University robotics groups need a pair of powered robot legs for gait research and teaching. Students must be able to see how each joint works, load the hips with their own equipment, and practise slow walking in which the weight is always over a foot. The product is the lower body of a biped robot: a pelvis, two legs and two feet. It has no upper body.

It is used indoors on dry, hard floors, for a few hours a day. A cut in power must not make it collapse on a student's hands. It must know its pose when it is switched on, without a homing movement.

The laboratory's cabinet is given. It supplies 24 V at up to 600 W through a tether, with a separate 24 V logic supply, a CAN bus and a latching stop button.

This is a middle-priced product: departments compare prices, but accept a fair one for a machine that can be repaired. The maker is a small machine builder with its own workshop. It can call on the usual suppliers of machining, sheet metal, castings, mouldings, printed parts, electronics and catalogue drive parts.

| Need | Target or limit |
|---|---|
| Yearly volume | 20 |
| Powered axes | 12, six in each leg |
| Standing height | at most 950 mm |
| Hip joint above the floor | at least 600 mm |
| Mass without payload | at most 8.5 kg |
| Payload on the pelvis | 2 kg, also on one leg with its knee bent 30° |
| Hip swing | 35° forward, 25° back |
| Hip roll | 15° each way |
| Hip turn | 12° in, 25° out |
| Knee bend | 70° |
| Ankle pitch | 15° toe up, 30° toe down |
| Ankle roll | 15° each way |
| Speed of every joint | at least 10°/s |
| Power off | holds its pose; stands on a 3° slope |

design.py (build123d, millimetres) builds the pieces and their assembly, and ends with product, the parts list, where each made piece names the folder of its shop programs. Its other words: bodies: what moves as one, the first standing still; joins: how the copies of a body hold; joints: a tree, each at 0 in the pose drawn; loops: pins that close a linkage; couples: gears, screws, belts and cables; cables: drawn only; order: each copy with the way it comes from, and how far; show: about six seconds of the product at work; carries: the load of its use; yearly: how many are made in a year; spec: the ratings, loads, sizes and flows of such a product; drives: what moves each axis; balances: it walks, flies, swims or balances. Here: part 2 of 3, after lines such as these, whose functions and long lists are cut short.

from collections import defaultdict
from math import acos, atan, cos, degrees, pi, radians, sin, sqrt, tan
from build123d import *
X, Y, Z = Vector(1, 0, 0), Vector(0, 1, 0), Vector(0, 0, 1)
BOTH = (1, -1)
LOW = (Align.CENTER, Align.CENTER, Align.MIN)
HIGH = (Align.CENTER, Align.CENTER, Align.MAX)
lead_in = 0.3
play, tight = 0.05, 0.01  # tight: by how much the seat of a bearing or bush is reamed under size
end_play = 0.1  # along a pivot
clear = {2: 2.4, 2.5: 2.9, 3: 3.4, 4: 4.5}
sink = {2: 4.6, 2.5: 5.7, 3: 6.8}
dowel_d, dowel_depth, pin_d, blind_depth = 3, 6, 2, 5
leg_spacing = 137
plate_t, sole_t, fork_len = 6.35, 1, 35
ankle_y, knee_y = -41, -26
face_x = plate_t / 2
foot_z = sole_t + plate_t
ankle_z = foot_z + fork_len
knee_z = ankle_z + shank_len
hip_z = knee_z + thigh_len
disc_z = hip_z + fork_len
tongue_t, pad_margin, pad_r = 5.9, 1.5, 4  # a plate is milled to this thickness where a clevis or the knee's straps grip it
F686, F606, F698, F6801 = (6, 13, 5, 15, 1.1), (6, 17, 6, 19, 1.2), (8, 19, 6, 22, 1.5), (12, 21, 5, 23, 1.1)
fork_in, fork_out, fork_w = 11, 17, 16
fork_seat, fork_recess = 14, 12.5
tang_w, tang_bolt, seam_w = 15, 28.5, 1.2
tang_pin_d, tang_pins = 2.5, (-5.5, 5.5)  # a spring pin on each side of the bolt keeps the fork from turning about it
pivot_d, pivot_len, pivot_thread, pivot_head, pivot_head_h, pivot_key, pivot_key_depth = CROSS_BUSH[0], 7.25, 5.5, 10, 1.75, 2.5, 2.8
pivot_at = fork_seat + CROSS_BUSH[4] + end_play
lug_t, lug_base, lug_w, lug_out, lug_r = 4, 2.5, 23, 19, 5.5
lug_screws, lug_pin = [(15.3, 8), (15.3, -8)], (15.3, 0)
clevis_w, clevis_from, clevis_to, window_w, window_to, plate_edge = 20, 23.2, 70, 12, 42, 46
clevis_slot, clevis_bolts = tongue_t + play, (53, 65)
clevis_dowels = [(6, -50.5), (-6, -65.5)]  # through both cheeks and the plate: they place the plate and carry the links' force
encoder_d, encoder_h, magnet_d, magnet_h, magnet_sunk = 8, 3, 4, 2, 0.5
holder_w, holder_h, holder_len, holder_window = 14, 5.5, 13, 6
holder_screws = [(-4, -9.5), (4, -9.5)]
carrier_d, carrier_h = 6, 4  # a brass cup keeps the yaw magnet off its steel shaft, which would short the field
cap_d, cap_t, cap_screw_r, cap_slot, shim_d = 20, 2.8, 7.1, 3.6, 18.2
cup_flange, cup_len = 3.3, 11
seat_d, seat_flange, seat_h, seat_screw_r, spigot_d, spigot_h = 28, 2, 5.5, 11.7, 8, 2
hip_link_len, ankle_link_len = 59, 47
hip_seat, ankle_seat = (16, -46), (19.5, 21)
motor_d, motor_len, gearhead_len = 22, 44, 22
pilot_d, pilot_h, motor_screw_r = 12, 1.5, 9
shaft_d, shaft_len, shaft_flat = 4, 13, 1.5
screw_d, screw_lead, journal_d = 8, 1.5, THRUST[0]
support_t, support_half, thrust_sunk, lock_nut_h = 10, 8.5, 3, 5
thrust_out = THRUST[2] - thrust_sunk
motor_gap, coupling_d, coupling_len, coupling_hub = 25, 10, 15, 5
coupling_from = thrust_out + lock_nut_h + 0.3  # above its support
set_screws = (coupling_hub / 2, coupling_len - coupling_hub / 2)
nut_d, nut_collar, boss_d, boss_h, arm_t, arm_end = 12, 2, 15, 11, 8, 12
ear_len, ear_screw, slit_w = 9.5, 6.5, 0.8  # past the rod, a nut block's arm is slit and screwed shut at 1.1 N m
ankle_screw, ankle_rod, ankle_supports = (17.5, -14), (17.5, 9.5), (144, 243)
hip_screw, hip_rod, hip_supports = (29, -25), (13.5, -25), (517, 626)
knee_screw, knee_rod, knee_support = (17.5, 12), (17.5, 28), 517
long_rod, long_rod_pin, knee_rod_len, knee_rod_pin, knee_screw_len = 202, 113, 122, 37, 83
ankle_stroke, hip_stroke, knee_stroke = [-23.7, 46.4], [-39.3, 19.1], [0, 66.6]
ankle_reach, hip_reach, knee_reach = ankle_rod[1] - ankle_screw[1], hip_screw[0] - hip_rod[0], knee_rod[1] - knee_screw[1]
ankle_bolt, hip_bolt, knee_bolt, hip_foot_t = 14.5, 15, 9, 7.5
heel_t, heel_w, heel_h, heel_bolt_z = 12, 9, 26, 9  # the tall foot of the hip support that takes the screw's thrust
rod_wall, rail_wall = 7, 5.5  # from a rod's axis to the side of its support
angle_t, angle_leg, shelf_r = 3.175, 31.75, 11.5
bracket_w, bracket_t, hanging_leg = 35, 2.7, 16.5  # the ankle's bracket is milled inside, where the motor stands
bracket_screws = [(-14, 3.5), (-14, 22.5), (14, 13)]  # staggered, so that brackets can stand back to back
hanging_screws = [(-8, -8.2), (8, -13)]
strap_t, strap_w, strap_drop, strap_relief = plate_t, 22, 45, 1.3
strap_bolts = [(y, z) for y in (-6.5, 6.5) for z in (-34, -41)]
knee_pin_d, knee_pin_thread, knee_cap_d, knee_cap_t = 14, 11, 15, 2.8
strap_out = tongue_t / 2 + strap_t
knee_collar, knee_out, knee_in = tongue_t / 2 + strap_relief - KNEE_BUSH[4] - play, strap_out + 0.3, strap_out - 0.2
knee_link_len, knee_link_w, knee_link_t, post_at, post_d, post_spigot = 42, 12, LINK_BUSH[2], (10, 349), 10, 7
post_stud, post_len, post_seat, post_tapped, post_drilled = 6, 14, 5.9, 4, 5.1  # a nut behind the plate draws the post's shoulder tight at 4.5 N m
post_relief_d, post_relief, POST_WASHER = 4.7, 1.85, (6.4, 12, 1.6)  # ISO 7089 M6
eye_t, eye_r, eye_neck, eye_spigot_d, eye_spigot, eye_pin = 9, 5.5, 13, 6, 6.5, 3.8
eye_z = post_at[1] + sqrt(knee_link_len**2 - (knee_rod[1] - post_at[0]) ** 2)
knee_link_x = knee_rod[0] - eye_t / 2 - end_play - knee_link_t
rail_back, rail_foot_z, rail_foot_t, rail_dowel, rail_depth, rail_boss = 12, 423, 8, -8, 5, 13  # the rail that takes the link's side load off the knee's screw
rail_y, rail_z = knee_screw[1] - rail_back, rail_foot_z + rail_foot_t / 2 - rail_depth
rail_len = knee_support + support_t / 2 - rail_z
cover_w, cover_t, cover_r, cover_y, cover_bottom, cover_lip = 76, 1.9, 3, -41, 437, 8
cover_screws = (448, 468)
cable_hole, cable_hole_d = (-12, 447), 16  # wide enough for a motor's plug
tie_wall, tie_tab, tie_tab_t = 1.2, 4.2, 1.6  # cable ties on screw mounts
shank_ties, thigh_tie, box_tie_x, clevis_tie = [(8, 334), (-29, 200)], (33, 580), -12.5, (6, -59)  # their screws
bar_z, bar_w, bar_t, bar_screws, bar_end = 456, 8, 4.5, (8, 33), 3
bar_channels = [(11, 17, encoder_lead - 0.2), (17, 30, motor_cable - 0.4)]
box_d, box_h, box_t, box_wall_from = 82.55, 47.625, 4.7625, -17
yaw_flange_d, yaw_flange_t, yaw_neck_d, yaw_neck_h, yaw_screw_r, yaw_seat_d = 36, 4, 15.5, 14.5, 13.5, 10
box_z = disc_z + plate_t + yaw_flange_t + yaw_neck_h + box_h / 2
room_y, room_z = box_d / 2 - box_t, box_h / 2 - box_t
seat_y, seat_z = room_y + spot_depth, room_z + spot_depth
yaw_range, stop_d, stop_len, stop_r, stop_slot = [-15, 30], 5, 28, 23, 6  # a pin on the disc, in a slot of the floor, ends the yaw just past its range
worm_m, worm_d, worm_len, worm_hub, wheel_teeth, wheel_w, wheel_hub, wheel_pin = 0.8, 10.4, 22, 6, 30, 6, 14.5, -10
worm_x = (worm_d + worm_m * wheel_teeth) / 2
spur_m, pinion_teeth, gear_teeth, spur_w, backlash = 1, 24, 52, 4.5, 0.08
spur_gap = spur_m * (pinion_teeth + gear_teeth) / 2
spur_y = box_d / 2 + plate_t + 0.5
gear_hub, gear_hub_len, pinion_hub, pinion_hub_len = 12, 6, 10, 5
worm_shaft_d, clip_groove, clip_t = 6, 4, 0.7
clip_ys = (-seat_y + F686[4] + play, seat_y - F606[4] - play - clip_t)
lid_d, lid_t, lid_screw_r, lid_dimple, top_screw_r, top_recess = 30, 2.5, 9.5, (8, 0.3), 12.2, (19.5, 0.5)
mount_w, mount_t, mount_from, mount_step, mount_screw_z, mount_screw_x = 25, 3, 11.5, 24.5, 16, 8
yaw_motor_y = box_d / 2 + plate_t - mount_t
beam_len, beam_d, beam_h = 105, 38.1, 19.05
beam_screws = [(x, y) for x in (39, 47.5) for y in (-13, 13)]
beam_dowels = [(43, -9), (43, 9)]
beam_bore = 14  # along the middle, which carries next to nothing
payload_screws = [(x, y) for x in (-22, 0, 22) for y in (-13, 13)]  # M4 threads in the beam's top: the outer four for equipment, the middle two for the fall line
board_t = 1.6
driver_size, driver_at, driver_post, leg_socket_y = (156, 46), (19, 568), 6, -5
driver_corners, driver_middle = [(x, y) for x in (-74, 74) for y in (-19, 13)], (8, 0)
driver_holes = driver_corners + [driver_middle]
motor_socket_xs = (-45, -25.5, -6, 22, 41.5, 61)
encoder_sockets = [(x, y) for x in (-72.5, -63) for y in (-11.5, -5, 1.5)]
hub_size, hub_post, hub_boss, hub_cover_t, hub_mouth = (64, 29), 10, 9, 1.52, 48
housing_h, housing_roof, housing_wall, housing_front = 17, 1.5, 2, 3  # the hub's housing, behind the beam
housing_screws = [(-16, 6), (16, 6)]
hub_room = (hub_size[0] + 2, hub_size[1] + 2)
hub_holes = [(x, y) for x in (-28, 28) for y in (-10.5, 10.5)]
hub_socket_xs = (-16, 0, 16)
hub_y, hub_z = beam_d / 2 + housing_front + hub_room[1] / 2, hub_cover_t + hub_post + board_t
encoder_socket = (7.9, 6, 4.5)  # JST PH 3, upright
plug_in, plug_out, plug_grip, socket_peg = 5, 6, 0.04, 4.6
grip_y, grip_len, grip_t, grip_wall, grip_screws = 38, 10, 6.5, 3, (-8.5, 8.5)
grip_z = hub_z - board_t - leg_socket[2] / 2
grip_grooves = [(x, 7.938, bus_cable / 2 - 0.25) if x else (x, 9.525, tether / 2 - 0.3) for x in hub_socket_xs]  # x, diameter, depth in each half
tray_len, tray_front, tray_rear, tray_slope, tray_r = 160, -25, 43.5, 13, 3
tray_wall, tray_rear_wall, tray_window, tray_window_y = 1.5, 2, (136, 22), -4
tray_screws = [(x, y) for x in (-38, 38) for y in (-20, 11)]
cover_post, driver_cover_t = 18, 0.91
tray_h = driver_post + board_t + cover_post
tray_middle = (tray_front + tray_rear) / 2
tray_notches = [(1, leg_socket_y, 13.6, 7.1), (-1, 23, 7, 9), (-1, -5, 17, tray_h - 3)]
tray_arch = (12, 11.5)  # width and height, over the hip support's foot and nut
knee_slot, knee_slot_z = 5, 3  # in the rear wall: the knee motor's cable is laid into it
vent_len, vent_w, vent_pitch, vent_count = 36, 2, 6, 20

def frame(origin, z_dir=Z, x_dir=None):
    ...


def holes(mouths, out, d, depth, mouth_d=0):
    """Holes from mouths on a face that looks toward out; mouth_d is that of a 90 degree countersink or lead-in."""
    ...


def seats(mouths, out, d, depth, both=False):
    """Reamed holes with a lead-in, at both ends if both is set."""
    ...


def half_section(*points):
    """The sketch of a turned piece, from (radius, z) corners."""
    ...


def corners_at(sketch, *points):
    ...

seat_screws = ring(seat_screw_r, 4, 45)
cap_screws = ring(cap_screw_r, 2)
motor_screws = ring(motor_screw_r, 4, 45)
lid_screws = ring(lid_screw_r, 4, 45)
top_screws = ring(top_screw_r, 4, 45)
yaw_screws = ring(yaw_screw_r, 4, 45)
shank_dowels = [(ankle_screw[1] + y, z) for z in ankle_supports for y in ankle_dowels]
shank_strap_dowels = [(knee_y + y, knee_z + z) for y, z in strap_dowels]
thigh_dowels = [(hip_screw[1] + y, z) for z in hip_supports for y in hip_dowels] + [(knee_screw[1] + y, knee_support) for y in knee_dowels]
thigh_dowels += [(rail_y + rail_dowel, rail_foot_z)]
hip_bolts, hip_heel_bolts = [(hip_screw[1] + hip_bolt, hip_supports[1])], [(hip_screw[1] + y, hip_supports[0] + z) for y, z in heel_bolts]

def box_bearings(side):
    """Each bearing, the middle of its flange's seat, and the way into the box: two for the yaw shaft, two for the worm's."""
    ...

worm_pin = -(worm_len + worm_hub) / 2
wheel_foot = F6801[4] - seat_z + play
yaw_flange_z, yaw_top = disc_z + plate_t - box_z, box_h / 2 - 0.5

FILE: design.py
def make_yaw_shaft():
    """z = 0 is the worm's height."""
    spigot, low, top = spigot_d / 2 - 0.02, F6801[0] / 2, F698[0] / 2
    neck_z, step_z, shoulder_z, end = -seat_z + F6801[4] - F6801[2] - 0.1, wheel_foot - 0.2, seat_z - F698[4], yaw_top
    flange_top = yaw_flange_z + yaw_flange_t
    with BuildPart() as part:
        revolve(half_section((0, yaw_flange_z - spigot_h), (spigot - lead_in, yaw_flange_z - spigot_h), (spigot, yaw_flange_z - spigot_h + lead_in), (spigot, yaw_flange_z),
                             (yaw_flange_d / 2, yaw_flange_z), (yaw_flange_d / 2, flange_top - lead_in), (yaw_flange_d / 2 - lead_in, flange_top),
                             (yaw_neck_d / 2 + 1, flange_top), (yaw_neck_d / 2, flange_top + 1), (yaw_neck_d / 2, neck_z), (low, neck_z), (low, step_z - lead_in), (low - lead_in, step_z),
                             (yaw_seat_d / 2 - 0.01, step_z), (yaw_seat_d / 2 - 0.01, shoulder_z - 0.2), (yaw_seat_d / 2 - 0.2, shoulder_z), (top, shoulder_z),
                             (top, end - 0.5), (top - 0.5, end), (0, end)), Axis.Z)
        holes([(x, y, flange_top) for x, y in yaw_screws], Z, clear[3], yaw_flange_t, sink[3])
        holes([(0, yaw_seat_d / 2, wheel_pin)], Y, dowel_d, yaw_seat_d)
        holes([Z * end], Z, carrier_d, carrier_h)
    return part.part


def make_pelvis_beam():
    """A closed section; z = 0 is its underside."""
    with BuildPart() as part:
        Box(beam_len, beam_d, beam_h, align=LOW)
        holes([(side * x, y, 0) for side in BOTH for x, y in beam_screws], -Z, 4, 11)
        seats([(side * x, y, 0) for side in BOTH for x, y in beam_dowels], -Z, dowel_d, dowel_depth)
        holes([(x, beam_d / 2, z) for x, z in housing_screws], Y, 3, 10)
        holes([(x, y, beam_h) for x, y in payload_screws], Z, 4, 10)
        holes([(beam_len / 2, 0, beam_h / 2)], X, beam_bore, beam_len)
    return part.part


def cable_grooves(y, z, way):
    """In the face at height z of the hub's saddle or clamp; way is that along z into the metal."""
    for x, d, depth in grip_grooves:
        with Locations((x, y, z + way * (depth - d / 2))):
            Cylinder(d / 2, grip_len, rotation=(90, 0, 0), mode=Mode.SUBTRACT)


def make_hub_housing():
    """The hub board's middle is its z; z = 0 is its open underside. Two walls carry the cable clamp's saddle, behind a window for the plugs."""
    front, rear, half = -hub_room[1] / 2 - housing_front, hub_room[1] / 2 + housing_wall, hub_room[0] / 2 + housing_wall
    tail, tail_half, window = grip_y + grip_len / 2, hub_mouth / 2 + grip_wall, grip_y - grip_len / 2 - rear
    with BuildPart() as part:
        with BuildSketch() as outline:
            right = [(half, front), (half, rear), (tail_half, rear), (tail_half, tail)]
            Polygon(*right, *[(-x, y) for x, y in reversed(right)], align=None)
            fillet(corners_at(outline, *[(side * half, rear) for side in BOTH]), 4)
            fillet(corners_at(outline, *[(side * tail_half, rear) for side in BOTH]), 3.5)
            fillet(corners_at(outline, *[(side * tail_half, tail) for side in BOTH]), 2)
            with Locations((0, rear + window / 2)):
                RectangleRounded(hub_mouth, window, 3.5, mode=Mode.SUBTRACT)
        extrude(amount=housing_h)
        with BuildSketch():
            RectangleRounded(*hub_room, 3.5)
            Rectangle(hub_mouth, rear + window / 2, align=(Align.CENTER, Align.MIN))
        extrude(amount=hub_z, mode=Mode.SUBTRACT)
        with BuildSketch():
            RectangleRounded(hub_room[0] - 2 * hub_boss, hub_room[1], 3.5)
        extrude(amount=housing_h - housing_roof, mode=Mode.SUBTRACT)
        Box(hub_mouth, tail, grip_z, align=(Align.CENTER, Align.MIN, Align.MIN), mode=Mode.SUBTRACT)
        cable_grooves(grip_y, grip_z, 1)
        holes([(x, grip_y, grip_z) for x in grip_screws], -Z, 3, housing_h)
        holes([(x, y, hub_z) for x, y in hub_holes], -Z, 2, housing_h)
        holes([(x, -hub_room[1] / 2, z) for x, z in housing_screws], Y, clear[3], housing_front, sink[3])
    return part.part


def make_hub_cover():
    with BuildPart() as part:
        with BuildSketch():
            RectangleRounded(hub_room[0] - 0.6, hub_room[1] - 0.6, 3.5)
            with Locations((0, hub_room[1] / 2)):
                RectangleRounded(hub_mouth - 2, 14, 2, mode=Mode.SUBTRACT)  # room for the plugs' latches
        extrude(amount=hub_cover_t)
        holes([(x, y, 0) for x, y in hub_holes], -Z, clear[2], hub_cover_t, sink[2] - 0.1)
    return part.part


def make_hub_clamp():
    """z = 0 lies on the saddle."""
    with BuildPart() as part:
        with BuildSketch():
            RectangleRounded(hub_mouth - 2, grip_len, 2)
        extrude(amount=-grip_t)
        cable_grooves(0, 0, -1)
        holes([X * x for x in grip_screws], Z, clear[3], grip_t)
    return part.part


def tray_plan(inset=0):
    with BuildSketch(mode=Mode.PRIVATE) as plan, Locations((0, tray_middle)):
        RectangleRounded(tray_len - 2 * inset, tray_rear - tray_front - 2 * inset, tray_r - inset)
    return plan.sketch


def tray_form(wall=0, rear_wall=0):
    """The tray's outside, or the room inside its walls. Behind the plate its floor slopes up, under the motor cables."""
    rear, foot = tray_rear - rear_wall, tray_rear - tray_slope - rear_wall * sqrt(2) + wall
    with BuildPart(mode=Mode.PRIVATE) as form:
        with BuildSketch(Plane.YZ):
            Polygon((tray_front, wall), (foot, wall), (rear, wall + rear - foot), (rear, tray_h), (tray_front, tray_h), align=None)
        extrude(amount=tray_len / 2, both=True)
        extrude(tray_plan(wall), tray_h, mode=Mode.INTERSECT)
    return form.part


def make_driver_tray():
    """Shuts in the driver board, its plugs and their leads' first bends."""
    outside, room = tray_form(), tray_form(tray_wall, tray_rear_wall)
    with BuildPart() as part:
        add(outside)
        add(room, mode=Mode.SUBTRACT)
        with BuildSketch(), Locations((0, tray_window_y)):
            RectangleRounded(*tray_window, tray_r)
        extrude(amount=tray_wall, mode=Mode.SUBTRACT)
        for end, y, width, floor in tray_notches:
            with Locations((end * tray_len / 2, y, floor)):
                Box(2 * tray_wall, width, tray_h, align=LOW, mode=Mode.SUBTRACT)
        with Locations((hip_supports[1] - driver_at[1], tray_front, 0)):
            Box(tray_arch[0], 2 * tray_wall, tray_arch[1], align=LOW, mode=Mode.SUBTRACT)
        with Locations((motor_socket_xs[3] - 0.5, tray_rear - tray_slope / 2, knee_slot_z)):
            Box(knee_slot, tray_slope, tray_h, align=LOW, mode=Mode.SUBTRACT)
        holes([(x, y, tray_wall) for x, y in driver_corners], Z, 6, tray_wall)
        holes([(x, y, tray_wall) for x, y in tray_screws], Z, clear[2.5], tray_wall)
    return part.part


def make_driver_cover():
    with BuildPart() as part:
        with BuildSketch():
            add(tray_plan())
            with GridLocations(vent_pitch, 0, vent_count, 1):
                SlotOverall(vent_len, vent_w, rotation=90, mode=Mode.SUBTRACT)
        extrude(amount=driver_cover_t)
        holes([(x, y, driver_cover_t) for x, y in driver_corners], Z, clear[2.5], driver_cover_t)
    return part.part


def make_lead_clamp():
    """z = 0 lies on the thigh plate; the leads pass along x."""
    with BuildPart() as part:
        with BuildSketch(), Locations((0, sum(bar_screws) / 2)):
            RectangleRounded(bar_w, bar_screws[1] - bar_screws[0] + 2 * bar_end, 2)
        extrude(amount=bar_t)
        for start, end, depth in bar_channels:
            with Locations(Y * start):
                Box(bar_w, end - start, depth, align=(Align.CENTER, Align.MIN, Align.MIN), mode=Mode.SUBTRACT)
        holes([(0, y, bar_t) for y in bar_screws], Z, clear[2.5], bar_t)
    return part.part


def bare_board(size, mounting_holes, screw_size, pegs):
    with BuildPart() as part:
        with BuildSketch():
            RectangleRounded(*size, 3)
        extrude(amount=board_t)
        holes([(x, y, board_t) for x, y in mounting_holes], Z, screw_size + 0.2, board_t)
        holes([(x, y, board_t) for x, y in pegs], Z, 3, board_t)
    return part.part


def make_driver_board():
    return bare_board(driver_size, driver_holes, 2.5, [(driver_size[0] / 2 - socket_peg, leg_socket_y)])


def make_hub_board():
    return bare_board(hub_size, hub_holes, 2, [(x, hub_size[1] / 2 - socket_peg) for x in (hub_socket_xs[0], -2.35, 2.35, hub_socket_xs[2])])


# ================================================================ Bought parts
def make_gearmotor():
    r = motor_d / 2
    with BuildPart() as part:
        revolve(half_section((0, -pilot_h), (pilot_d / 2 - 0.02, -pilot_h), (pilot_d / 2 - 0.02, 0), (r, 0), (r, gearhead_len - 0.5), (r - 0.5, gearhead_len - 0.5), (r - 0.5, gearhead_len + 0.5),
                             (r, gearhead_len + 0.5), (r, motor_len - 0.4), (r - 0.4, motor_len), (0, motor_len)), Axis.Z)
        holes([Z * -pilot_h], -Z, shaft_d + play, pilot_h + 8.1)
        holes([(x, y, 0) for x, y in motor_screws], -Z, 2, 4.5)
    return part.part


def make_gearmotor_shaft():
    with BuildPart() as part:
        with Locations(Z * -shaft_len):
            Cylinder(shaft_d / 2 - 0.005, shaft_len + 8, align=LOW)
        chamfer(part.edges().filter_by(GeomType.CIRCLE), lead_in)
        with Locations((0, -shaft_flat, -shaft_len)):
            Box(shaft_d, 1, 9, align=(Align.CENTER, Align.MAX, Align.MIN), mode=Mode.SUBTRACT)
    return part.part


thrust_stack = support_t + 2 * thrust_out
stub_from = thrust_out + support_t + coupling_from
drive_journal = thrust_out + support_t + motor_gap - shaft_len - 0.5
lock_thread = (thrust_stack - 1, stub_from - 0.1)


def lead_screw(length, far_journal=0):
    """Tr8 x 1.5, one start; z = 0 is the shoulder at the driven end, which has a journal, a thread for the lock nut and a stub for the coupling."""
    with BuildPart() as part:
        with Locations(Z * lock_thread[1]):
            Cylinder(journal_d / 2 - 0.005, lock_thread[1] + length + far_journal, align=HIGH)
        Cylinder(shaft_d / 2 - 0.005, drive_journal, align=LOW)
        chamfer([part.edges().sort_by(Axis.Z)[end] for end in (0, -1)], lead_in)
        Cylinder(screw_d / 2, length, align=HIGH)
        with Locations((0, -shaft_flat, stub_from)):
            Box(shaft_d, 1, coupling_hub + 1, align=(Align.CENTER, Align.MAX, Align.MIN), mode=Mode.SUBTRACT)
    return part.part


def long_screw(supports):
    """Its far journal floats in a bush."""
    return lead_screw(supports[1] - supports[0] - support_t - thrust_out, support_t - 1)


def make_coupling():
    """A slit coupling: a hub at each end, and slits from alternate sides between them."""
    with BuildPart() as part:
        Cylinder(coupling_d / 2, coupling_len, align=LOW)
        chamfer(part.edges().filter_by(GeomType.CIRCLE), lead_in)
        seats([Z * coupling_len], Z, shaft_d, coupling_len, both=True)
        holes([Z * (coupling_len - coupling_hub)], Z, shaft_d + 0.6, coupling_len - 2 * coupling_hub)
        holes([(0, -coupling_d / 2, z) for z in set_screws], -Y, 3, coupling_d / 2)
        for k in range(4):
            with Locations(Pos(Z * (coupling_hub + 1 + k)) * Rot(0, 0, 90 * (2 * k + k // 2)) * Pos(X * 3)):
                Box(coupling_d, 2 * coupling_d, 0.3, align=(Align.MAX, Align.CENTER, Align.CENTER), mode=Mode.SUBTRACT)
    return part.part


def thrust_washer(bore, outside, low, high):
    with BuildPart() as part:
        revolve(half_section((bore / 2, low), (outside / 2, low), (outside / 2, high), (bore / 2, high)), Axis.Z)
    return part.part


def make_lead_nut():
    with BuildPart() as part:
        Cylinder(nut_d / 2, boss_h)
        with Locations(Z * boss_h / 2):
            Cylinder(boss_d / 2, nut_collar, align=LOW)
        with Locations(*[(side * boss_d / 2, 0, boss_h / 2) for side in BOTH]):
            Box(2, boss_d, nut_collar, align=LOW, mode=Mode.SUBTRACT)
        holes([Z * (boss_h / 2 + nut_collar)], Z, screw_d + play, boss_h + nut_collar)
    return part.part


def inner_ring(bore, outside, width, flange, flange_w):
    """z = 0 is the flange's seating face; the flange lies above it."""
    r = (bore + 0.3 * (outside - bore)) / 2
    with BuildPart() as part:
        revolve(half_section((bore / 2, flange_w - width), (r, flange_w - width), (r, flange_w), (bore / 2, flange_w)), Axis.Z)
        chamfer(part.edges().filter_by(GeomType.CIRCLE).sort_by(SortBy.RADIUS)[:2], 0.15)
    return part.part


def outer_ring(bore, outside, width, flange, flange_w):
    r, shield, low = (bore + 0.3 * (outside - bore)) / 2 + play, (bore + 0.75 * (outside - bore)) / 2, flange_w - width
    with BuildPart() as part:
        revolve(half_section((r, low + 0.3), (shield, low + 0.3), (shield, low), (outside / 2 - 0.15, low), (outside / 2, low + 0.15), (outside / 2, 0), (flange / 2, 0), (flange / 2, flange_w),
                             (shield, flange_w), (shield, flange_w - 0.3), (r, flange_w - 0.3)), Axis.Z)
    return part.part


def bush(bore, outside, length, flange=0, flange_w=0):
    """A plain bush lies about z = 0; a flanged one has its flange's seating face there."""
    with BuildPart() as part:
        with Locations(Z * (flange_w - length / 2 if flange else 0)):
            Cylinder(outside / 2, length)
        if flange:
            Cylinder(flange / 2, flange_w, align=LOW)
        Cylinder(bore / 2 + 0.01, 2 * length, mode=Mode.SUBTRACT)
    return part.part


def puck(d, height):
    with BuildPart() as part:
        Cylinder(d / 2, height, align=LOW)
        chamfer(part.edges().filter_by(GeomType.CIRCLE), 0.1)
    return part.part


def hex_socket(z, across, depth):
    with BuildSketch(Plane.XY.offset(z)) as sketch:
        RegularPolygon(across / 2, 6, major_radius=False)
    extrude(sketch.sketch, -depth, mode=Mode.SUBTRACT)


def screw(standard, d, length):
    with BuildPart() as part:
        Cylinder(d / 2, length, align=HIGH)
        chamfer(part.edges().sort_by(Axis.Z)[0], 0.1 * d)
        if standard == "ISO4762":
            head, key = {2: (3.8, 1.5), 2.5: (4.5, 2), 3: (5.5, 2.5), 4: (7, 3)}[d]
            Cylinder(head / 2, d, align=LOW)
            hex_socket(d, key, 0.55 * d)
        elif standard == "ISO7380":
            head, high, key = {2.5: (4.7, 1.4, 1.5), 3: (5.7, 1.65, 2), 4: (7.6, 2.2, 2.5)}[d]
            revolve(half_section((0, 0), (head / 2, 0), (head / 2, 0.15 * high), (0.4 * head, 0.65 * high), (0.22 * head, high), (0, high)), Axis.Z)
            hex_socket(high, key, 0.7 * high)
        elif standard == "ISO10642":
            Cone(d / 2, 1.12 * d, 0.62 * d, align=HIGH)
            hex_socket(0, {2: 1.3, 3: 2}[d], 0.5 * d)
        else:
            hex_socket(0, d / 2, 0.4 * d)
    return part.part


def hex_nut(d, across, high):
    with BuildPart() as part:
        with BuildSketch():
            RegularPolygon(across / 2, 6, major_radius=False)
            Circle(d / 2, mode=Mode.SUBTRACT)
        extrude(amount=high)
    return part.part


def dowel(d, length):
    with BuildPart() as part:
        Cylinder(d / 2, length, align=LOW)
        chamfer(part.edges().filter_by(GeomType.CIRCLE), 0.1 * d)
    return part.part


def spring_pin(d, length):
    """As it sits, with its slit shut."""
    with BuildPart() as part:
        Cylinder(d / 2 + 2 * tight, length, align=LOW)
        chamfer(part.edges().filter_by(GeomType.CIRCLE), 0.1 * d)
        holes([Z * length], Z, 0.6 * d, length)
    return part.part


def make_e_clip():
    with BuildPart() as part:
        with BuildSketch():
            Circle(4.5)
            Circle(clip_groove / 2, mode=Mode.SUBTRACT)
            Rectangle(4.5, 0.85 * clip_groove, align=(Align.MAX, Align.CENTER), mode=Mode.SUBTRACT)
        extrude(amount=clip_t)
    return part.part


def standoff(d, length, stud):
    """A hexagon spacer with a stud below z = 0, tapped from the top."""
    with BuildPart() as part:
        with BuildSketch():
            RegularPolygon(d / 2 + 1, 6, major_radius=False)
        extrude(amount=length)
        Cylinder(d / 2, stud, align=HIGH)
        holes([Z * length], Z, d, 5)
    return part.part


def tie_r(bundle):
    return bundle / 2 + tie_wall


def cable_tie(bundle):
    """On its mount, whose screw is its z; the cables pass along y, toward -x."""
    reach = tie_r(bundle) + tie_tab
    with BuildPart() as part:
        with BuildSketch(Plane.XZ), Locations((-reach, 0)):
            Rectangle(reach + 3.5, tie_tab_t, align=Align.MIN)
            with Locations((0, tie_r(bundle))):
                Circle(tie_r(bundle))
                Circle(bundle / 2, mode=Mode.SUBTRACT)
        extrude(amount=3.5, both=True)
        holes([Z * tie_tab_t], Z, clear[2.5], tie_tab_t)
    return part.part


def make_cable_bush():
    with BuildPart() as part:
        r, bore, barb = cable_hole_d / 2, cable_hole_d / 2 - 1.6, 0.4
        revolve(half_section((bore, -plate_t - 1.5), (r - barb, -plate_t - 1.5), (r + barb, -plate_t - play), (r, -plate_t - play), (r, 0), (r + 1.2, 0), (r + 1.2, 1), (bore + 0.5, 1), (bore, 0.5)), Axis.Z)
        with Locations(Z * -1):
            for turn in (0, 90):
                Box(2 * cable_hole_d, 1.5, 2 * plate_t, rotation=(0, 0, turn + 45), align=HIGH, mode=Mode.SUBTRACT)
    return part.part


def plug_nose(width, depth, height):
    """A plug's section with its key, in the plane of the socket's mouth."""
    with BuildSketch(Plane.XZ) as sketch:
        with Locations((0, height / 2)):
            Rectangle(width - 1.4, height - 1.4)
        with Locations((width / 4, 0.7)):
            Rectangle(1.5, 1.2, mode=Mode.SUBTRACT)
    return sketch.sketch


def socket(width, depth, height):
    """Stands on z = 0 with its mouth at y = 0, looking toward +y."""
    with BuildPart() as part:
        Box(width, depth, height, align=(Align.CENTER, Align.MAX, Align.MIN))
        extrude(plug_nose(width, depth, height), plug_in, dir=-Y, mode=Mode.SUBTRACT)
    return part.part


def plug(width, depth, height):
    with BuildPart() as part:
        Box(width, plug_out, height, align=(Align.CENTER, Align.MIN, Align.MIN))
        extrude(plug_nose(width + plug_grip, depth, height), plug_in, dir=-Y)
    return part.part


# ================================================================ Where each copy stands, and the step that puts it there
places, bodies = defaultdict(list), defaultdict(list, pelvis=[])
joins, joints, loops, couples, drives = [], [], [], [], []
standards = {}


def copy(piece, body, place):
    places[piece].append(place)
    bodies[body].append(name := f"{piece}-{len(places[piece])}")
    return name


def put(names, way=None, travel=0):
    step = {"put": [names] if isinstance(names, str) else list(names)}
    return [{**step, "from": way, "travel": travel} if way else step]


def group(name, steps, way=None, travel=0):
    return [{"group": name, "steps": steps}] + put("@" + name, way, travel)


def point(place, *at):
    return (place * Pos(*at)).position


def way_of(place, direction):
    return point(place, direction) - place.position


SCREW_NAMES = {"ISO4762": "Cap screw", "ISO7380": "Button screw", "ISO10642": "Countersunk screw", "ISO4026": "Set screw"}


def screws(standard, d, length, body, place, heads, out=Z, travel=0):
    """The step that drives screws in at heads, which lie in place. Screws, nuts and cups all go in with thread locker."""
    piece = f"{SCREW_NAMES[standard]} M{d}x{length}"
    standards[piece] = f"{standard} M{d}x{length}"
    return put([copy(piece, body, place * frame(p, out)) for p in heads], way_of(place, out), travel or length + 1)


def nuts(d, body, place, faces, out):
    standards[f"Nut M{d}"] = f"ISO4032 M{d}"
    return put([copy(f"Nut M{d}", body, place * frame(p, out, Y)) for p in faces], way_of(place, out), 8)


def pins(d, length, body, place, middles, out, hosts, kind="Spring pin"):
    """The step that presses pins into their hosts. A pin that nothing else keeps in is a spring pin."""
    if kind == "Dowel":
        standards[f"Dowel {d}x{length}"] = f"ISO2338 {d}x{length}"
    names = [copy(f"{kind} {d}x{length}", body, place * frame(Vector(p) - out * length / 2, out)) for p in middles]
    joins.extend([name, host, "press"] for name in names for host in hosts)
    return put(names, way_of(place, out), length + 4)


def bearing(size, place, housing, housing_body, shaft_body):
    """The outer ring is pressed in; the inner one lies against a shoulder, head or clip."""
    outer, inner = copy(f"{size} outer ring", housing_body, place), copy(f"{size} inner ring", shaft_body, place)
    joins.append([outer, housing, "press"])
    return put([outer, inner], way_of(place, Z), 7)


def hinge(name, on, moves, at, axis, span=None):
    joints.append({"name": name, "type": "hinge", "on": on, "moves": moves, "at": at, "axis": axis, **({"range": span} if span else {})})


def pressed(piece, body, place, host, travel=12):
    """The step that presses a bush into its host."""
    joins.append([name := copy(piece, body, place), host, "press"])
    return put(name, way_of(place, Z), travel)


def glued(piece, body, place, host):
    joins.append([name := copy(piece, body, place), host, "glue"])
    return put(name, way_of(place, Z), 6)


def encoder(place, body):
    """A holder with its sensor, on a fork's cheek or a knee strap."""
    holder = copy("Encoder holder", body, place)
    steps = put(holder, way_of(place, Z), 6) + screws("ISO10642", 2, 10, body, place, [(x, y, holder_h) for x, y in holder_screws])
    return steps + glued("Encoder", body, place * Pos(Z * (holder_h - encoder_h)), holder)


def universal_joint(name, pitch_place, roll_place, limb, middle, end):
    """Two forks on a cross, each with an encoder on its -x cheek; gives the steps on the bench, and the forks."""
    cross = copy("Cross", middle, pitch_place)
    steps, forks = [], []
    for place, body in ((pitch_place, limb), (roll_place, end)):
        forks.append(fork := copy("Fork", body, place))
        fitted, trunnions = put(fork), []
        for side in BOTH:
            trunnion = copy("Pivot screw", middle, place * frame(X * side * pivot_at, X * side))
            fitted += pressed("Cross bush", body, place * frame(X * side * fork_seat, X * side), fork, 8)
            trunnions += put(trunnion, way_of(place, X * side), 16)
        trunnions += glued("Encoder magnet", middle, place * frame(X * (magnet_sunk - pivot_at - pivot_head_h), -X), trunnion)
        trunnions += encoder(place * frame(X * -fork_out, -X, -Y), body)
        if body == limb:
            steps += fitted + put(cross, way_of(place, Z), 20) + trunnions
        else:
            steps += group(f"{name} outer fork", fitted, way_of(place, -Z), 25) + trunnions
    return steps, forks


def tang_pinned(place, body, hosts):
    return pins(tang_pin_d, clevis_w, body, place, [(0, y, -tang_bolt) for y in tang_pins], -X, hosts)


def clevis_on(place, body, name, joint_steps, fork, plate):
    """A universal joint in its clevis, and the clevis dowelled and screwed to the end of a leg plate."""
    clevis = copy("Clevis", body, place)
    steps = joint_steps + put(clevis, way_of(place, -Z), 15) + tang_pinned(place, body, [fork, clevis])
    for side in BOTH:
        steps += screws("ISO7380", 4, 8, body, place, [(side * clevis_w / 2, 0, -tang_bolt)], X * side)
    dowels = pins(dowel_d, clevis_w, body, place, [(0, y, z) for y, z in clevis_dowels], X, [clevis, plate], "Dowel")
    return group(name, steps, way_of(place, Z), 30) + dowels + screws("ISO4762", 4, 20, body, place, [(clevis_w / 2, 0, -z) for z in clevis_bolts], X)


def lugs_and_seats(fork_place, body, plate, fork, seat_places):
    """On a foot or disc. Gives the steps on the bench, and those that close the joint later."""
    bench, bolts, lugs = [], [], []
    for turn in (0, 180):
        place = fork_place * Pos(Z * -fork_len) * Rot(0, 0, turn)
        lugs.append(lug := copy("Fork lug", body, place))
        bench += put(lug, way_of(place, Z), 15) + pins(dowel_d, 8, body, place, [(*lug_pin, lug_base - 4)], Z, [lug, plate])
        bench += screws("ISO7380", 3, 8, body, place, [(x, y, lug_base) for x, y in lug_screws])
        bolts += screws("ISO4762", 4, 10, body, place, [(tang_w / 2 + lug_t, 0, fork_len - tang_bolt)], X)
    for place in seat_places:
        bench += put(copy("Ball seat", body, place), way_of(place, Z), 10)
        bench += screws("ISO4762", 2, 6, body, place, [(x, y, seat_flange - seat_h) for x, y in seat_screws])
        bench += put(copy("Ball shim", body, place), way_of(place, Z), 5)
    return bench, tang_pinned(fork_place, body, [fork, *lugs]) + bolts


def cap_on(place, body, along):
    """The cap goes over the link's neck from the side, and down on the ball."""
    step = {"put": [copy("Ball cap", body, place)], "path": [way_of(place, Z) * 3, along * 5, way_of(place, -Y) * 14]}
    return [step] + screws("ISO4762", 2, 6, body, place, [(x, y, cap_t) for x, y in cap_screws])


def ball_link(name, piece, cup, seat, slider, end):
    """A link from a rod's cup to a seat on the foot or disc. Gives the steps on the limb, and those that close the seat."""
    link, along = f"{name} link", (seat.position - cup.position).normalized()
    steps = put(copy("Ball shim", slider, cup), way_of(cup, Z), 5) + put(copy(piece, link, frame(cup.position, along)), way_of(cup, Z), 10)
    joints.append({"name": link, "type": "ball", "on": slider, "moves": link, "at": cup.position, "axis": along, "range": [-20, 20]})
    loops.append({"between": [link, end], "type": "ball", "at": seat.position})
    return steps + cap_on(cup, slider, along), cap_on(seat, end, -along)


def thrust_bearing(place, limb, rotor, way):
    return put([copy("Thrust shaft washer", rotor, place), copy("Thrust housing washer", limb, place)], way, 25)


def screw_drive(name, kind, limb, leg, side, supports, rod_place, pin_z, stroke):
    """A screw, its supports, nut block, rod and coupling. supports gives the height and the piece of each, first the one at the motor.
    Gives the steps on the bench, the rod, the places of the motor and its shaft, and the step of the last set screw."""
    screw_x, screw_y = {"Ankle": ankle_screw, "Hip": hip_screw, "Knee": knee_screw}[kind]
    rod_x, rod_y = {"Ankle": ankle_rod, "Hip": hip_rod, "Knee": knee_rod}[kind]
    slider, rotor, up = f"{name} slider", f"{name} screw", -1 if kind == "Hip" else 1
    on_screw = lambda z, z_dir, x_dir=X * side: leg * frame((side * screw_x, screw_y, z), z_dir, x_dir)
    shoulder = on_screw(supports[0][0] - up * thrust_stack / 2, Z * up, Y if kind == "Knee" else X * up)
    nut_z = point(rod_place, 0, 0, pin_z).Z
    reach = {"Ankle": ankle_reach, "Hip": hip_reach, "Knee": knee_reach}[kind]
    block_place = on_screw(nut_z, Z * side, Y) if kind == "Hip" else on_screw(nut_z, -Z, -X)
    block = copy(f"{kind} nut block", slider, block_place)
    nut = copy(f"{kind} lead nut", slider, on_screw(nut_z, Z * -up, Y * side if kind == "Hip" else X))
    lead = copy(f"{kind} lead screw", rotor, shoulder)
    steps = put(block) + put(nut, Z * -up, 14)
    if kind == "Knee":
        steps += pressed("Rail bush", slider, block_place * Pos(0, -rail_back, 0), block)
    steps += put(lead, Z * up, 130) + thrust_bearing(shoulder, limb, rotor, Z * up)
    for z, piece in supports:
        support = copy(piece, limb, on_screw(z, Z * side))
        fitted = put(support) + pressed("Screw bush", limb, on_screw(z, Z), support) + pressed("Rod bush", limb, leg * Pos(side * rod_x, rod_y, z), support)
        steps += group(f"{name} support {z}", fitted, Z * (1 if z > nut_z else -1), 30)
    steps += thrust_bearing(shoulder * frame(Z * thrust_stack, -Z), limb, rotor, Z * up)
    steps += put(copy("Lock nut", rotor, shoulder * Pos(Z * thrust_stack)), Z * up, 15)  # drawn up until the screw has no end play
    if kind == "Knee":
        joins.append([rail := copy("Knee rail", limb, leg * Pos(screw_x, rail_y, rail_z)), support, "press"])
        steps += put(rail, -Z, rail_len + 5) + put(copy("Rail foot", limb, leg * Pos(screw_x, rail_y, rail_foot_z)), -Z, 10)
    rod = copy("Knee rod" if kind == "Knee" else "Guide rod", slider, rod_place)
    steps += put(rod, way_of(rod_place, -Z), long_rod) + pins(pin_d, arm_end, slider, rod_place, [Z * pin_z], X, [block, rod])
    steps += screws("ISO7380", 3, arm_end, slider, block_place, [(arm_end / 2, reach + ear_screw, 0)], X)
    joins.append([block, rod, "clamp"])
    coupling = shoulder * Pos(Z * stub_from)
    steps += put(copy("Coupling", rotor, coupling), Z * up, 15)
    tighten = [screws("ISO4026", 3, 3, rotor, coupling, [(0, -shaft_flat - 3, z)], -Y) for z in set_screws]
    joints.append({"name": slider, "type": "slide", "on": limb, "moves": slider, "at": rod_place.position, "axis": Z, "range": stroke})
    hinge(rotor, limb, rotor, coupling.position, Z)
    couples.append({"follows": rotor, "drive": slider, "ratio": -360 / screw_lead, "between": [lead, nut], "unit": True})
    face = shoulder * Pos(Z * (thrust_out + support_t + motor_gap))
    return steps + tighten[0], rod, (on_screw(face.position.Z, Z * up), face), tighten[1]


def motor_on_bracket(name, limb, face, piece, mounting, wall_x, wall=angle_t):
    """Gives the steps that fit the motor to the limb, and the motor's two parts."""
    place, shaft_place = face
    case, shaft = copy("Gearmotor", limb, place), copy("Gearmotor shaft", f"{name} screw", shaft_place)
    steps = put(copy(piece, limb, place)) + put([case, shaft], way_of(place, Z), 20)
    steps += screws("ISO4762", 2, 6, limb, place, [(x, y, -wall) for x, y in motor_screws], -Z)
    fixing = screws("ISO4762", 3, 8, limb, place, [(wall_x + wall, y, z) for y, z in mounting], X, 40)
    return group(f"{name} motor", steps, way_of(place, Z), 15) + fixing, [case, shaft]

def connector(kind, body, board, board_place, mouth):
    """A socket soldered to its board, and its plug. Gives the two steps."""
    place = board_place * mouth
    joins.append([fixed := copy(f"{kind} socket", body, place), board, "solder"])
    soldered = put(fixed, way_of(board_place, Z), 5)
    if kind == "Tether":
        return soldered, []
    joins.append([loose := copy(f"{kind} plug", body, place), fixed, "press"])  # a motor's or encoder's plug holds by friction, a leg's by its latch
    if kind == "Motor":
        return soldered, [{"put": [loose], "path": [way_of(place, Y) * (plug_in + 0.5), way_of(place, Z) * tray_h]}]
    return soldered, put(loose, way_of(place, Y), 12)


def tie_on(kind, body, place):
    return put(copy(f"{kind} cable tie", body, place), way_of(place, Z), 12) + screws("ISO7380", 2.5, 5, body, place, [Z * tie_tab_t])


# N m and degrees a second at the joints. A gearmotor's 0.27 N m at 0.9 A makes 437 N at its nut, at 13.5 mm/s and a friction of 0.1; the rod's
# bushes take about 60 N of it, and 370 N reach the link. The drivers allow 1.26 A. At a lead angle of 3.8 degrees the screws lock themselves.
# The yaw motors are rated at 0.4 A and held to 0.57 A, which spares the worm wheels' teeth.
# The figures hold with the legs straight. Over their ranges the levers give 18 to 43 N m at hip pitch, 9 to 12 at hip roll, 19 to 12 at the knee
# and 37 to 53 at ankle pitch, and pitch and roll share their two screws' force
RATED = {"hip yaw": (2.5, 50), "hip roll": (10.5, 52), "hip pitch": (25, 22), "knee": (19, 15), "ankle pitch": (40, 14), "ankle roll": (13, 41)}


def drive(hand, axis, motor, partner=None):
    rated, speed = RATED[axis]
    drives.append({"joint": f"{hand} {axis}", "by": motor, "rated": rated, "peak": round(1.4 * rated, 1), "speed": speed, "brake": False, **({"with": f"{hand} {partner}"} if partner else {})})


def shank_steps(hand, leg):
    """The shank with its ankle and foot, built on the bench."""
    shank, foot = f"{hand} shank", f"{hand} foot"
    plate = copy("Shank plate", shank, leg)
    steps = put(plate) + pressed("Link post", shank, leg * frame((face_x, *post_at), X), plate, post_len + 2)
    steps += put(copy("Washer M6", shank, leg * frame((-face_x, *post_at), -X)), -X, 10) + nuts(post_stud, shank, leg, [(-face_x - POST_WASHER[2], *post_at)], -X)
    steps += pins(dowel_d, 16, shank, leg, [(0, y, z) for y, z in shank_dowels + shank_strap_dowels], X, [plate], "Dowel")
    seat_height = foot_z + seat_h
    cup_z = seat_height + sqrt(ankle_link_len**2 - (ankle_seat[0] - ankle_rod[0]) ** 2 - (ankle_seat[1] - ankle_rod[1]) ** 2)
    seat_places = [leg * Pos(side * ankle_seat[0], ankle_seat[1], seat_height) for side in BOTH]
    motors, later, caps = [], [], []
    for side, seat, letter in zip(BOTH, seat_places, "AB"):
        name, cup = f"{hand} ankle {letter}", leg * frame((side * ankle_rod[0], ankle_rod[1], cup_z), -Z, X)
        supports = [(z, "Ankle support tapped" if side > 0 else "Ankle support drilled") for z in reversed(ankle_supports)]
        unit, _, face, tighten = screw_drive(name, "Ankle", shank, leg, side, supports, cup * Pos(Z * -cup_len) * Rot(180, 0, 0), long_rod_pin, ankle_stroke)
        steps += group(f"{name} unit", unit + put(copy("Ball cup", f"{name} slider", cup), -Z, 8), X * side, 30)
        mounted, motor = motor_on_bracket(name, shank, face, "Ankle motor bracket", bracket_screws, face_x - ankle_screw[0], bracket_t)
        linked, closing = ball_link(name, "Ankle link", cup, seat, f"{name} slider", foot)
        motors.append(motor)
        later += mounted + tighten + linked
        caps += closing
    steps += screws("ISO4762", 4, 35, shank, leg, [(-ankle_screw[0] - rod_wall, ankle_screw[1] + ankle_bolt, z) for z in ankle_supports], -X) + later
    steps += tie_on("Knee", shank, leg * frame((-face_x, *shank_ties[0]), -X, Y)) + tie_on("Ankle", shank, leg * frame((-face_x, *shank_ties[1]), -X, Y))
    centre = (0, ankle_y, ankle_z)
    pitch_fork, roll_fork = leg * frame(centre, -Z, X), leg * frame(centre, Z, -Y)
    joint, forks = universal_joint(f"{hand} ankle", pitch_fork, roll_fork, shank, f"{hand} ankle cross", foot)
    steps += clevis_on(pitch_fork, shank, f"{hand} ankle joint", joint, forks[0], plate)
    steps += tie_on("Ankle", shank, pitch_fork * frame((-clevis_w / 2, *clevis_tie), -X, Y))
    foot_plate = copy("Foot", foot, leg * Pos(0, ankle_y, foot_z))
    joins.append([sole := copy("Sole", foot, leg * Pos(0, ankle_y, 0)), foot_plate, "glue"])
    bench, closing = lugs_and_seats(roll_fork, foot, foot_plate, forks[1], seat_places)
    steps += group(f"{hand} foot plate", put(foot_plate) + bench + put(sole, -Z, 5), -Z, 25) + closing + caps
    hinge(f"{hand} ankle pitch", shank, f"{hand} ankle cross", pitch_fork.position, X, [-20, 35])
    hinge(f"{hand} ankle roll", f"{hand} ankle cross", foot, pitch_fork.position, Y, [-20, 20])
    drive(hand, "ankle pitch", motors[0], "ankle roll")
    drive(hand, "ankle roll", motors[1], "ankle pitch")
    return steps


def knee_steps(hand, leg, thigh_plate):
    """Hangs the shank on the thigh."""
    thigh, shank, link = f"{hand} thigh", f"{hand} shank", f"{hand} knee link"
    pin = copy("Knee pin", thigh, leg * frame((0, knee_y, knee_z), X))
    joins.append([pin, thigh_plate, "press"])
    on_strap = lambda side, x: leg * frame((side * x, knee_y, knee_z), X * side, Y * side)
    straps = {}
    for side, piece in zip(BOTH, ("Knee strap drilled", "Knee strap tapped")):
        place = on_strap(side, tongue_t / 2)
        strap = copy(piece, shank, place)
        straps[side] = group(f"{hand} strap {side}", put(strap) + pressed("Knee bush", shank, place * frame(Z * strap_relief, -Z), strap), X * side, 15)
    steps = put(pin, X, 20) + group(f"{hand} lower leg", shank_steps(hand, leg) + straps[-1], -X, 60) + straps[1]
    steps += screws("ISO4762", 3, 18, shank, leg, [(strap_out, knee_y + y, knee_z + z) for y, z in strap_bolts], X)
    steps += put(copy("Knee cap", thigh, on_strap(1, knee_out)), X, 5) + screws("ISO10642", 3, 10, thigh, on_strap(1, knee_out), [Z * knee_cap_t])
    steps += glued("Encoder magnet", thigh, on_strap(-1, knee_in - magnet_sunk), pin) + encoder(on_strap(-1, strap_out), shank)
    low, high = Vector(knee_link_x, *post_at), Vector(knee_link_x, knee_rod[1], eye_z)
    bar = copy("Knee link", link, leg * frame(low, X, high - low))
    sleeves = [copy("Link bush", link, leg * frame(p + X * knee_link_t / 2, X)) for p in (low, high)]
    joins.extend([sleeve, bar, "press"] for sleeve in sleeves)
    steps += group(link, put(bar) + put(sleeves, X, 8), Y, 30)
    steps += put(copy("Pivot screw", shank, leg * frame(low + X * (knee_link_t + end_play), X)), X, 15)
    steps += put(copy("Pivot screw", f"{hand} knee slider", leg * frame(high, -X)), -X, 15)
    hinge(f"{hand} knee", thigh, shank, point(leg, 0, knee_y, knee_z), X, [0, 80])
    hinge(link, f"{hand} knee slider", link, point(leg, high), X, [-5, 25])
    loops.append({"between": [link, shank], "at": point(leg, low), "axis": X})
    return steps


def leg_steps(hand, leg, disc_plate):
    """A whole leg, built on the bench and hung under its disc."""
    disc, thigh = f"{hand} disc", f"{hand} thigh"
    plate = copy("Thigh plate", thigh, leg)
    steps = put(plate) + pins(dowel_d, 16, thigh, leg, [(0, y, z) for y, z in thigh_dowels[:4]], X, [plate], "Dowel")
    joins.append([liner := copy("Cable bush", thigh, leg * frame((-face_x, *cable_hole), -X)), plate, "snap"])
    steps += put(liner, -X, 10) + pins(dowel_d, 10, thigh, leg, [(face_x - 0.2, y, z) for y, z in thigh_dowels[4:]], X, [plate], "Dowel")
    seat_height = disc_z - seat_h
    cup_z = seat_height - sqrt(hip_link_len**2 - (hip_seat[0] - hip_rod[0]) ** 2 - (hip_seat[1] - hip_rod[1]) ** 2)
    seat_places = [leg * frame((side * hip_seat[0], hip_seat[1], seat_height), -Z, X) for side in BOTH]
    motors, later, caps = [], [], []
    for side, seat, letter in zip(BOTH, seat_places, "AB"):
        name, cup = f"{hand} hip {letter}", leg * Pos(side * hip_rod[0], hip_rod[1], cup_z)
        supports = list(zip(hip_supports, ("Hip thrust support", "Hip support")))
        unit, _, face, tighten = screw_drive(name, "Hip", thigh, leg, side, supports, cup * Pos(Z * -cup_len) * Rot(180, 0, 90), long_rod_pin, hip_stroke)
        steps += group(f"{name} unit", unit + put(copy("Ball cup", f"{name} slider", cup), Z, 8), X * side, 30)
        mounted, motor = motor_on_bracket(name, thigh, face, "Hip motor bracket", hanging_screws, face_x - hip_screw[0])
        linked, closing = ball_link(name, "Hip link", cup, seat, f"{name} slider", disc)
        motors.append(motor)
        later += mounted + tighten + linked
        caps += closing
    for bolts, foot_t, length in ((hip_bolts, hip_foot_t, 25), (hip_heel_bolts, heel_t, 35)):
        steps += screws("ISO4762", 4, length, thigh, leg, [(face_x + foot_t, y, z) for y, z in bolts], X)
        steps += nuts(4, thigh, leg, [(-face_x - foot_t, y, z) for y, z in bolts], -X)
    steps += later

    slider, eye_place = f"{hand} knee slider", leg * frame((*knee_rod, eye_z), -X, -Y)
    unit, rod, face, tighten = screw_drive(f"{hand} knee", "Knee", thigh, leg, 1, [(knee_support, "Knee support")], leg * Pos(*knee_rod, eye_z + eye_neck), knee_rod_pin, knee_stroke)
    joins.append([eye := copy("Rod eye", slider, eye_place), rod, "press"])
    unit += put(eye, -Z, 8) + pins(pin_d, 8, slider, eye_place, [Y * (eye_neck - eye_pin)], -Z, [eye, rod])
    steps += group(f"{hand} knee unit", unit, X, 40)
    steps += screws("ISO7380", 4, 12, thigh, leg, [(-face_x, knee_screw[1] + knee_bolt, knee_support), (-face_x, rail_y, rail_foot_z)], -X)
    mounted, knee_motor = motor_on_bracket(f"{hand} knee", thigh, face, "Knee motor bracket", hanging_screws, face_x - knee_screw[0])
    steps += mounted + tighten

    pitch_fork, roll_fork = leg * frame(Z * hip_z, Z, X), leg * frame(Z * hip_z, -Z, -Y)
    joint, forks = universal_joint(f"{hand} hip", pitch_fork, roll_fork, thigh, f"{hand} hip cross", disc)
    steps += clevis_on(pitch_fork, thigh, f"{hand} hip joint", joint, forks[0], plate) + knee_steps(hand, leg, plate)

    board_place = leg * frame((-face_x - driver_post, *driver_at), -X, Z)
    board = copy("Driver board", thigh, board_place)
    mouths = [("Motor", Pos(x, driver_size[1] / 2, board_t)) for x in motor_socket_xs] + [("Leg", Pos(driver_size[0] / 2, leg_socket_y, board_t) * Rot(0, 0, -90))]
    mouths += [("Encoder", Pos(x, y + encoder_socket[2] / 2, board_t + encoder_socket[1]) * Rot(90, 0, 0)) for x, y in encoder_sockets]
    soldered, plugged = zip(*[connector(kind, thigh, board, board_place, mouth) for kind, mouth in mouths])
    steps += put([copy("Driver standoff", thigh, board_place * Pos(x, y, -driver_post)) for x, y in driver_holes], -X, 6)
    tray, bar = board_place * Pos(Z * -driver_post), leg * frame((-face_x, 0, bar_z), -X, Z)
    steps += put(copy("Driver tray", thigh, tray), -X, 40) + screws("ISO7380", 2.5, 5, thigh, tray, [(x, y, tray_wall) for x, y in tray_screws])
    steps += group(f"{hand} driver", sum(soldered, put(board)), -X, 30) + screws("ISO7380", 2.5, 5, thigh, board_place, [(*driver_middle, board_t)])
    steps += put([copy("Cover standoff", thigh, board_place * Pos(x, y, board_t)) for x, y in driver_corners], -X, 25) + sum(plugged, [])
    steps += put(copy("Lead clamp", thigh, bar), -X, 10) + screws("ISO7380", 2.5, 8, thigh, bar, [(0, y, bar_t) for y in bar_screws])
    steps += tie_on("Motor", thigh, leg * frame((face_x, *thigh_tie), X, -Z)) + tie_on("Hip", thigh, pitch_fork * frame((-clevis_w / 2, *clevis_tie), -X, -Y))
    steps += put(copy("Driver cover", thigh, tray * Pos(Z * tray_h)), -X, 10)
    steps += screws("ISO7380", 2.5, 5, thigh, tray, [(x, y, tray_h + driver_cover_t) for x, y in driver_corners])
    steps += put(copy("Thigh cover", thigh, leg), -Y, 20) + screws("ISO7380", 3, 8, thigh, leg, [(0, cover_y - cover_t, z) for z in cover_screws], -Y)

    hinge(f"{hand} hip roll", disc, f"{hand} hip cross", pitch_fork.position, Y, [-20, 20])
    hinge(f"{hand} hip pitch", f"{hand} hip cross", thigh, pitch_fork.position, -X, [-30, 40])
    drive(hand, "hip pitch", motors[0], "hip roll")
    drive(hand, "hip roll", motors[1], "hip pitch")
    drive(hand, "knee", knee_motor)
    bench, closing = lugs_and_seats(roll_fork, disc, disc_plate, forks[1], seat_places)
    return bench, group(f"{hand} leg", steps, -Z, 30) + closing + caps


def yaw_steps(hand, side, beam):
    """A yaw box on the beam, its gears, and the leg below it."""
    leg = Pos(side * leg_spacing / 2, 0, 0)
    at = leg * Pos(Z * box_z)
    disc, worm_body, rotor = f"{hand} disc", f"{hand} worm", f"{hand} yaw rotor"
    on_worm = lambda y, z=0: at * frame((side * worm_x, y, z), Y, X * side)
    box = copy(f"Yaw box {hand}", "pelvis", at)
    shaft, worm_shaft = copy("Yaw shaft", disc, at * Rot(0, 0, 90)), copy("Worm shaft", worm_body, on_worm(0))
    steps = put(box)
    for (size, seat, inward), body in zip(box_bearings(side), (disc, disc, worm_body, worm_body)):
        step = bearing(size, at * frame(seat, inward), box, "pelvis", body)[0]
        steps.append({"put": step["put"], "path": [inward * 7, X * side * 60]})
    steps = [{"group": f"{hand} box", "steps": steps}, {"put": [f"@{hand} box"], "path": [Z * -1, X * side * 50]}]
    steps += pins(dowel_d, 10, "pelvis", at, [(side * (x - leg_spacing / 2), y, 0.3 - room_z) for x, y in beam_dowels], -Z, [box, beam])
    steps += screws("ISO7380", 4, 12, "pelvis", at, [(side * (x - leg_spacing / 2), y, -box_h / 2) for x, y in beam_screws], -Z)

    wheel = copy("Worm wheel", disc, at * Rot(0, 0, 90))
    disc_plate = copy("Hip disc", disc, leg * frame(Z * disc_z, -Z, -X))
    bench, hanging = leg_steps(hand, leg, disc_plate)
    bench = put(disc_plate) + bench + pins(stop_d, stop_len, disc, leg, [(0, stop_r, disc_z + 0.35 + stop_len / 2)], Z, [disc_plate], "Dowel") + put(shaft, Z, 10)
    bench += screws("ISO10642", 3, 10, disc, at, [(x, y, yaw_flange_z + yaw_flange_t) for x, y in yaw_screws])
    steps += put(wheel, X * side, 60) + group(f"{hand} turntable", bench, -Z, 70)
    steps += pins(dowel_d, 14, disc, at, [Z * wheel_pin], X * side, [wheel, shaft])

    worm, gear = copy("Worm", worm_body, on_worm(0)), copy("Spur gear", worm_body, on_worm(spur_y))
    steps += put(worm, X * side, 40) + put(worm_shaft, Y, 100) + pins(pin_d, 8, worm_body, on_worm(worm_pin), [Z * 0], X, [worm, worm_shaft])
    steps += put([copy("E-clip", worm_body, on_worm(y)) for y in clip_ys], X * side, 10)
    front, top = at * frame((side * worm_x, -box_d / 2, 0), -Y, X), at * Pos(Z * box_h / 2)
    steps += put(copy("Bearing cover", "pelvis", front), -Y, 5) + screws("ISO10642", 2, 6, "pelvis", front, [(x, y, lid_t) for x, y in lid_screws])
    joins.append([carrier := copy("Magnet carrier", disc, at * Pos(Z * (yaw_top - carrier_h))), shaft, "glue"])
    steps += put(carrier, Z, 8) + glued("Encoder magnet", disc, at * Pos(Z * (yaw_top - magnet_h)), carrier) + put(lid := copy("Top cover", "pelvis", top), Z, 5)
    steps += screws("ISO10642", 2, 6, "pelvis", top, [(x, y, lid_t) for x, y in top_screws]) + glued("Encoder", "pelvis", top * Pos(Z * top_recess[1]), lid)

    on_motor = lambda y, out=Y: at * frame((side * worm_x, y, spur_gap), out, -X if out == Y else X)
    mount_place, turned = on_motor(box_d / 2), 180 / pinion_teeth
    mount = copy("Yaw motor mount", "pelvis", mount_place)
    motor = [copy("Gearmotor", "pelvis", on_motor(yaw_motor_y, -Y)), copy("Gearmotor shaft", rotor, on_motor(yaw_motor_y, -Y) * Rot(0, 0, 180 - turned))]
    pinion_place = on_motor(spur_y) * Rot(0, 0, 180 + turned)
    pinion = copy("Pinion", rotor, pinion_place)
    bench = put(mount) + put(motor, -Y, 20) + screws("ISO10642", 2, 6, "pelvis", mount_place, [(x, y, plate_t) for x, y in motor_screws])
    bench += put(pinion, Y, 15) + screws("ISO4026", 3, 3, rotor, pinion_place, [(0, -shaft_flat - 3, spur_w + pinion_hub_len / 2)], -Y)
    steps += group(f"{hand} yaw motor", bench, Y, 60)
    steps += pins(pin_d, 10, "pelvis", mount_place, [(0, mount_screw_z - spur_gap, 1)], Z, [mount, box])
    steps += screws("ISO10642", 3, 10, "pelvis", mount_place, [(end * mount_screw_x, mount_screw_z - spur_gap, plate_t) for end in BOTH])
    steps += tie_on("Yaw", "pelvis", at * frame((side * box_tie_x, box_d / 2, 0), Y, X * side))
    steps += put(gear, Y, 15) + pins(pin_d, 12, worm_body, on_worm(spur_y - gear_hub_len / 2), [Z * 0], X, [gear, worm_shaft])

    hinge(f"{hand} hip yaw", "pelvis", disc, at.position, Z * side, yaw_range)
    hinge(worm_body, "pelvis", worm_body, on_worm(0).position, Y)
    hinge(rotor, "pelvis", rotor, mount_place.position, Y)
    couples.append({"follows": worm_body, "drive": f"{hand} hip yaw", "ratio": -wheel_teeth, "between": [worm, wheel]})
    couples.append({"follows": rotor, "drive": worm_body, "ratio": -gear_teeth / pinion_teeth, "between": [pinion, gear]})
    drive(hand, "hip yaw", motor)
    return steps + hanging


def pelvis_steps():
    at = Pos(Z * (box_z - room_z))
    beam, hub = copy("Pelvis beam", "pelvis", at), at * Pos(Y * hub_y)
    board_place = hub * frame(Z * hub_z, -Z, -X)
    board = copy("Hub board", "pelvis", board_place)
    soldered, plugged = zip(*[connector("Leg" if x else "Tether", "pelvis", board, board_place, Pos(x, hub_size[1] / 2, board_t)) for x in hub_socket_xs])
    steps = put(beam) + put(copy("Hub housing", "pelvis", hub), Y, 10) + screws("ISO10642", 3, 10, "pelvis", hub, [(x, -hub_room[1] / 2, z) for x, z in housing_screws], Y)
    steps += group("hub", sum(soldered, put(board)), -Z, 25)
    steps += put([copy("Hub standoff", "pelvis", board_place * Pos(x, y, board_t)) for x, y in hub_holes], -Z, 18)
    steps += put(copy("Hub cover", "pelvis", hub), -Z, 5) + screws("ISO10642", 2, 5, "pelvis", hub, [(x, y, 0) for x, y in hub_holes], -Z)
    steps += yaw_steps("left", 1, beam) + yaw_steps("right", -1, beam) + sum(plugged, [])
    grip = hub * Pos(0, grip_y, grip_z)
    return steps + put(copy("Hub clamp", "pelvis", grip), -Z, 15) + screws("ISO7380", 3, 12, "pelvis", grip, [(x, 0, -grip_t) for x in grip_screws], -Z)


order = pelvis_steps()
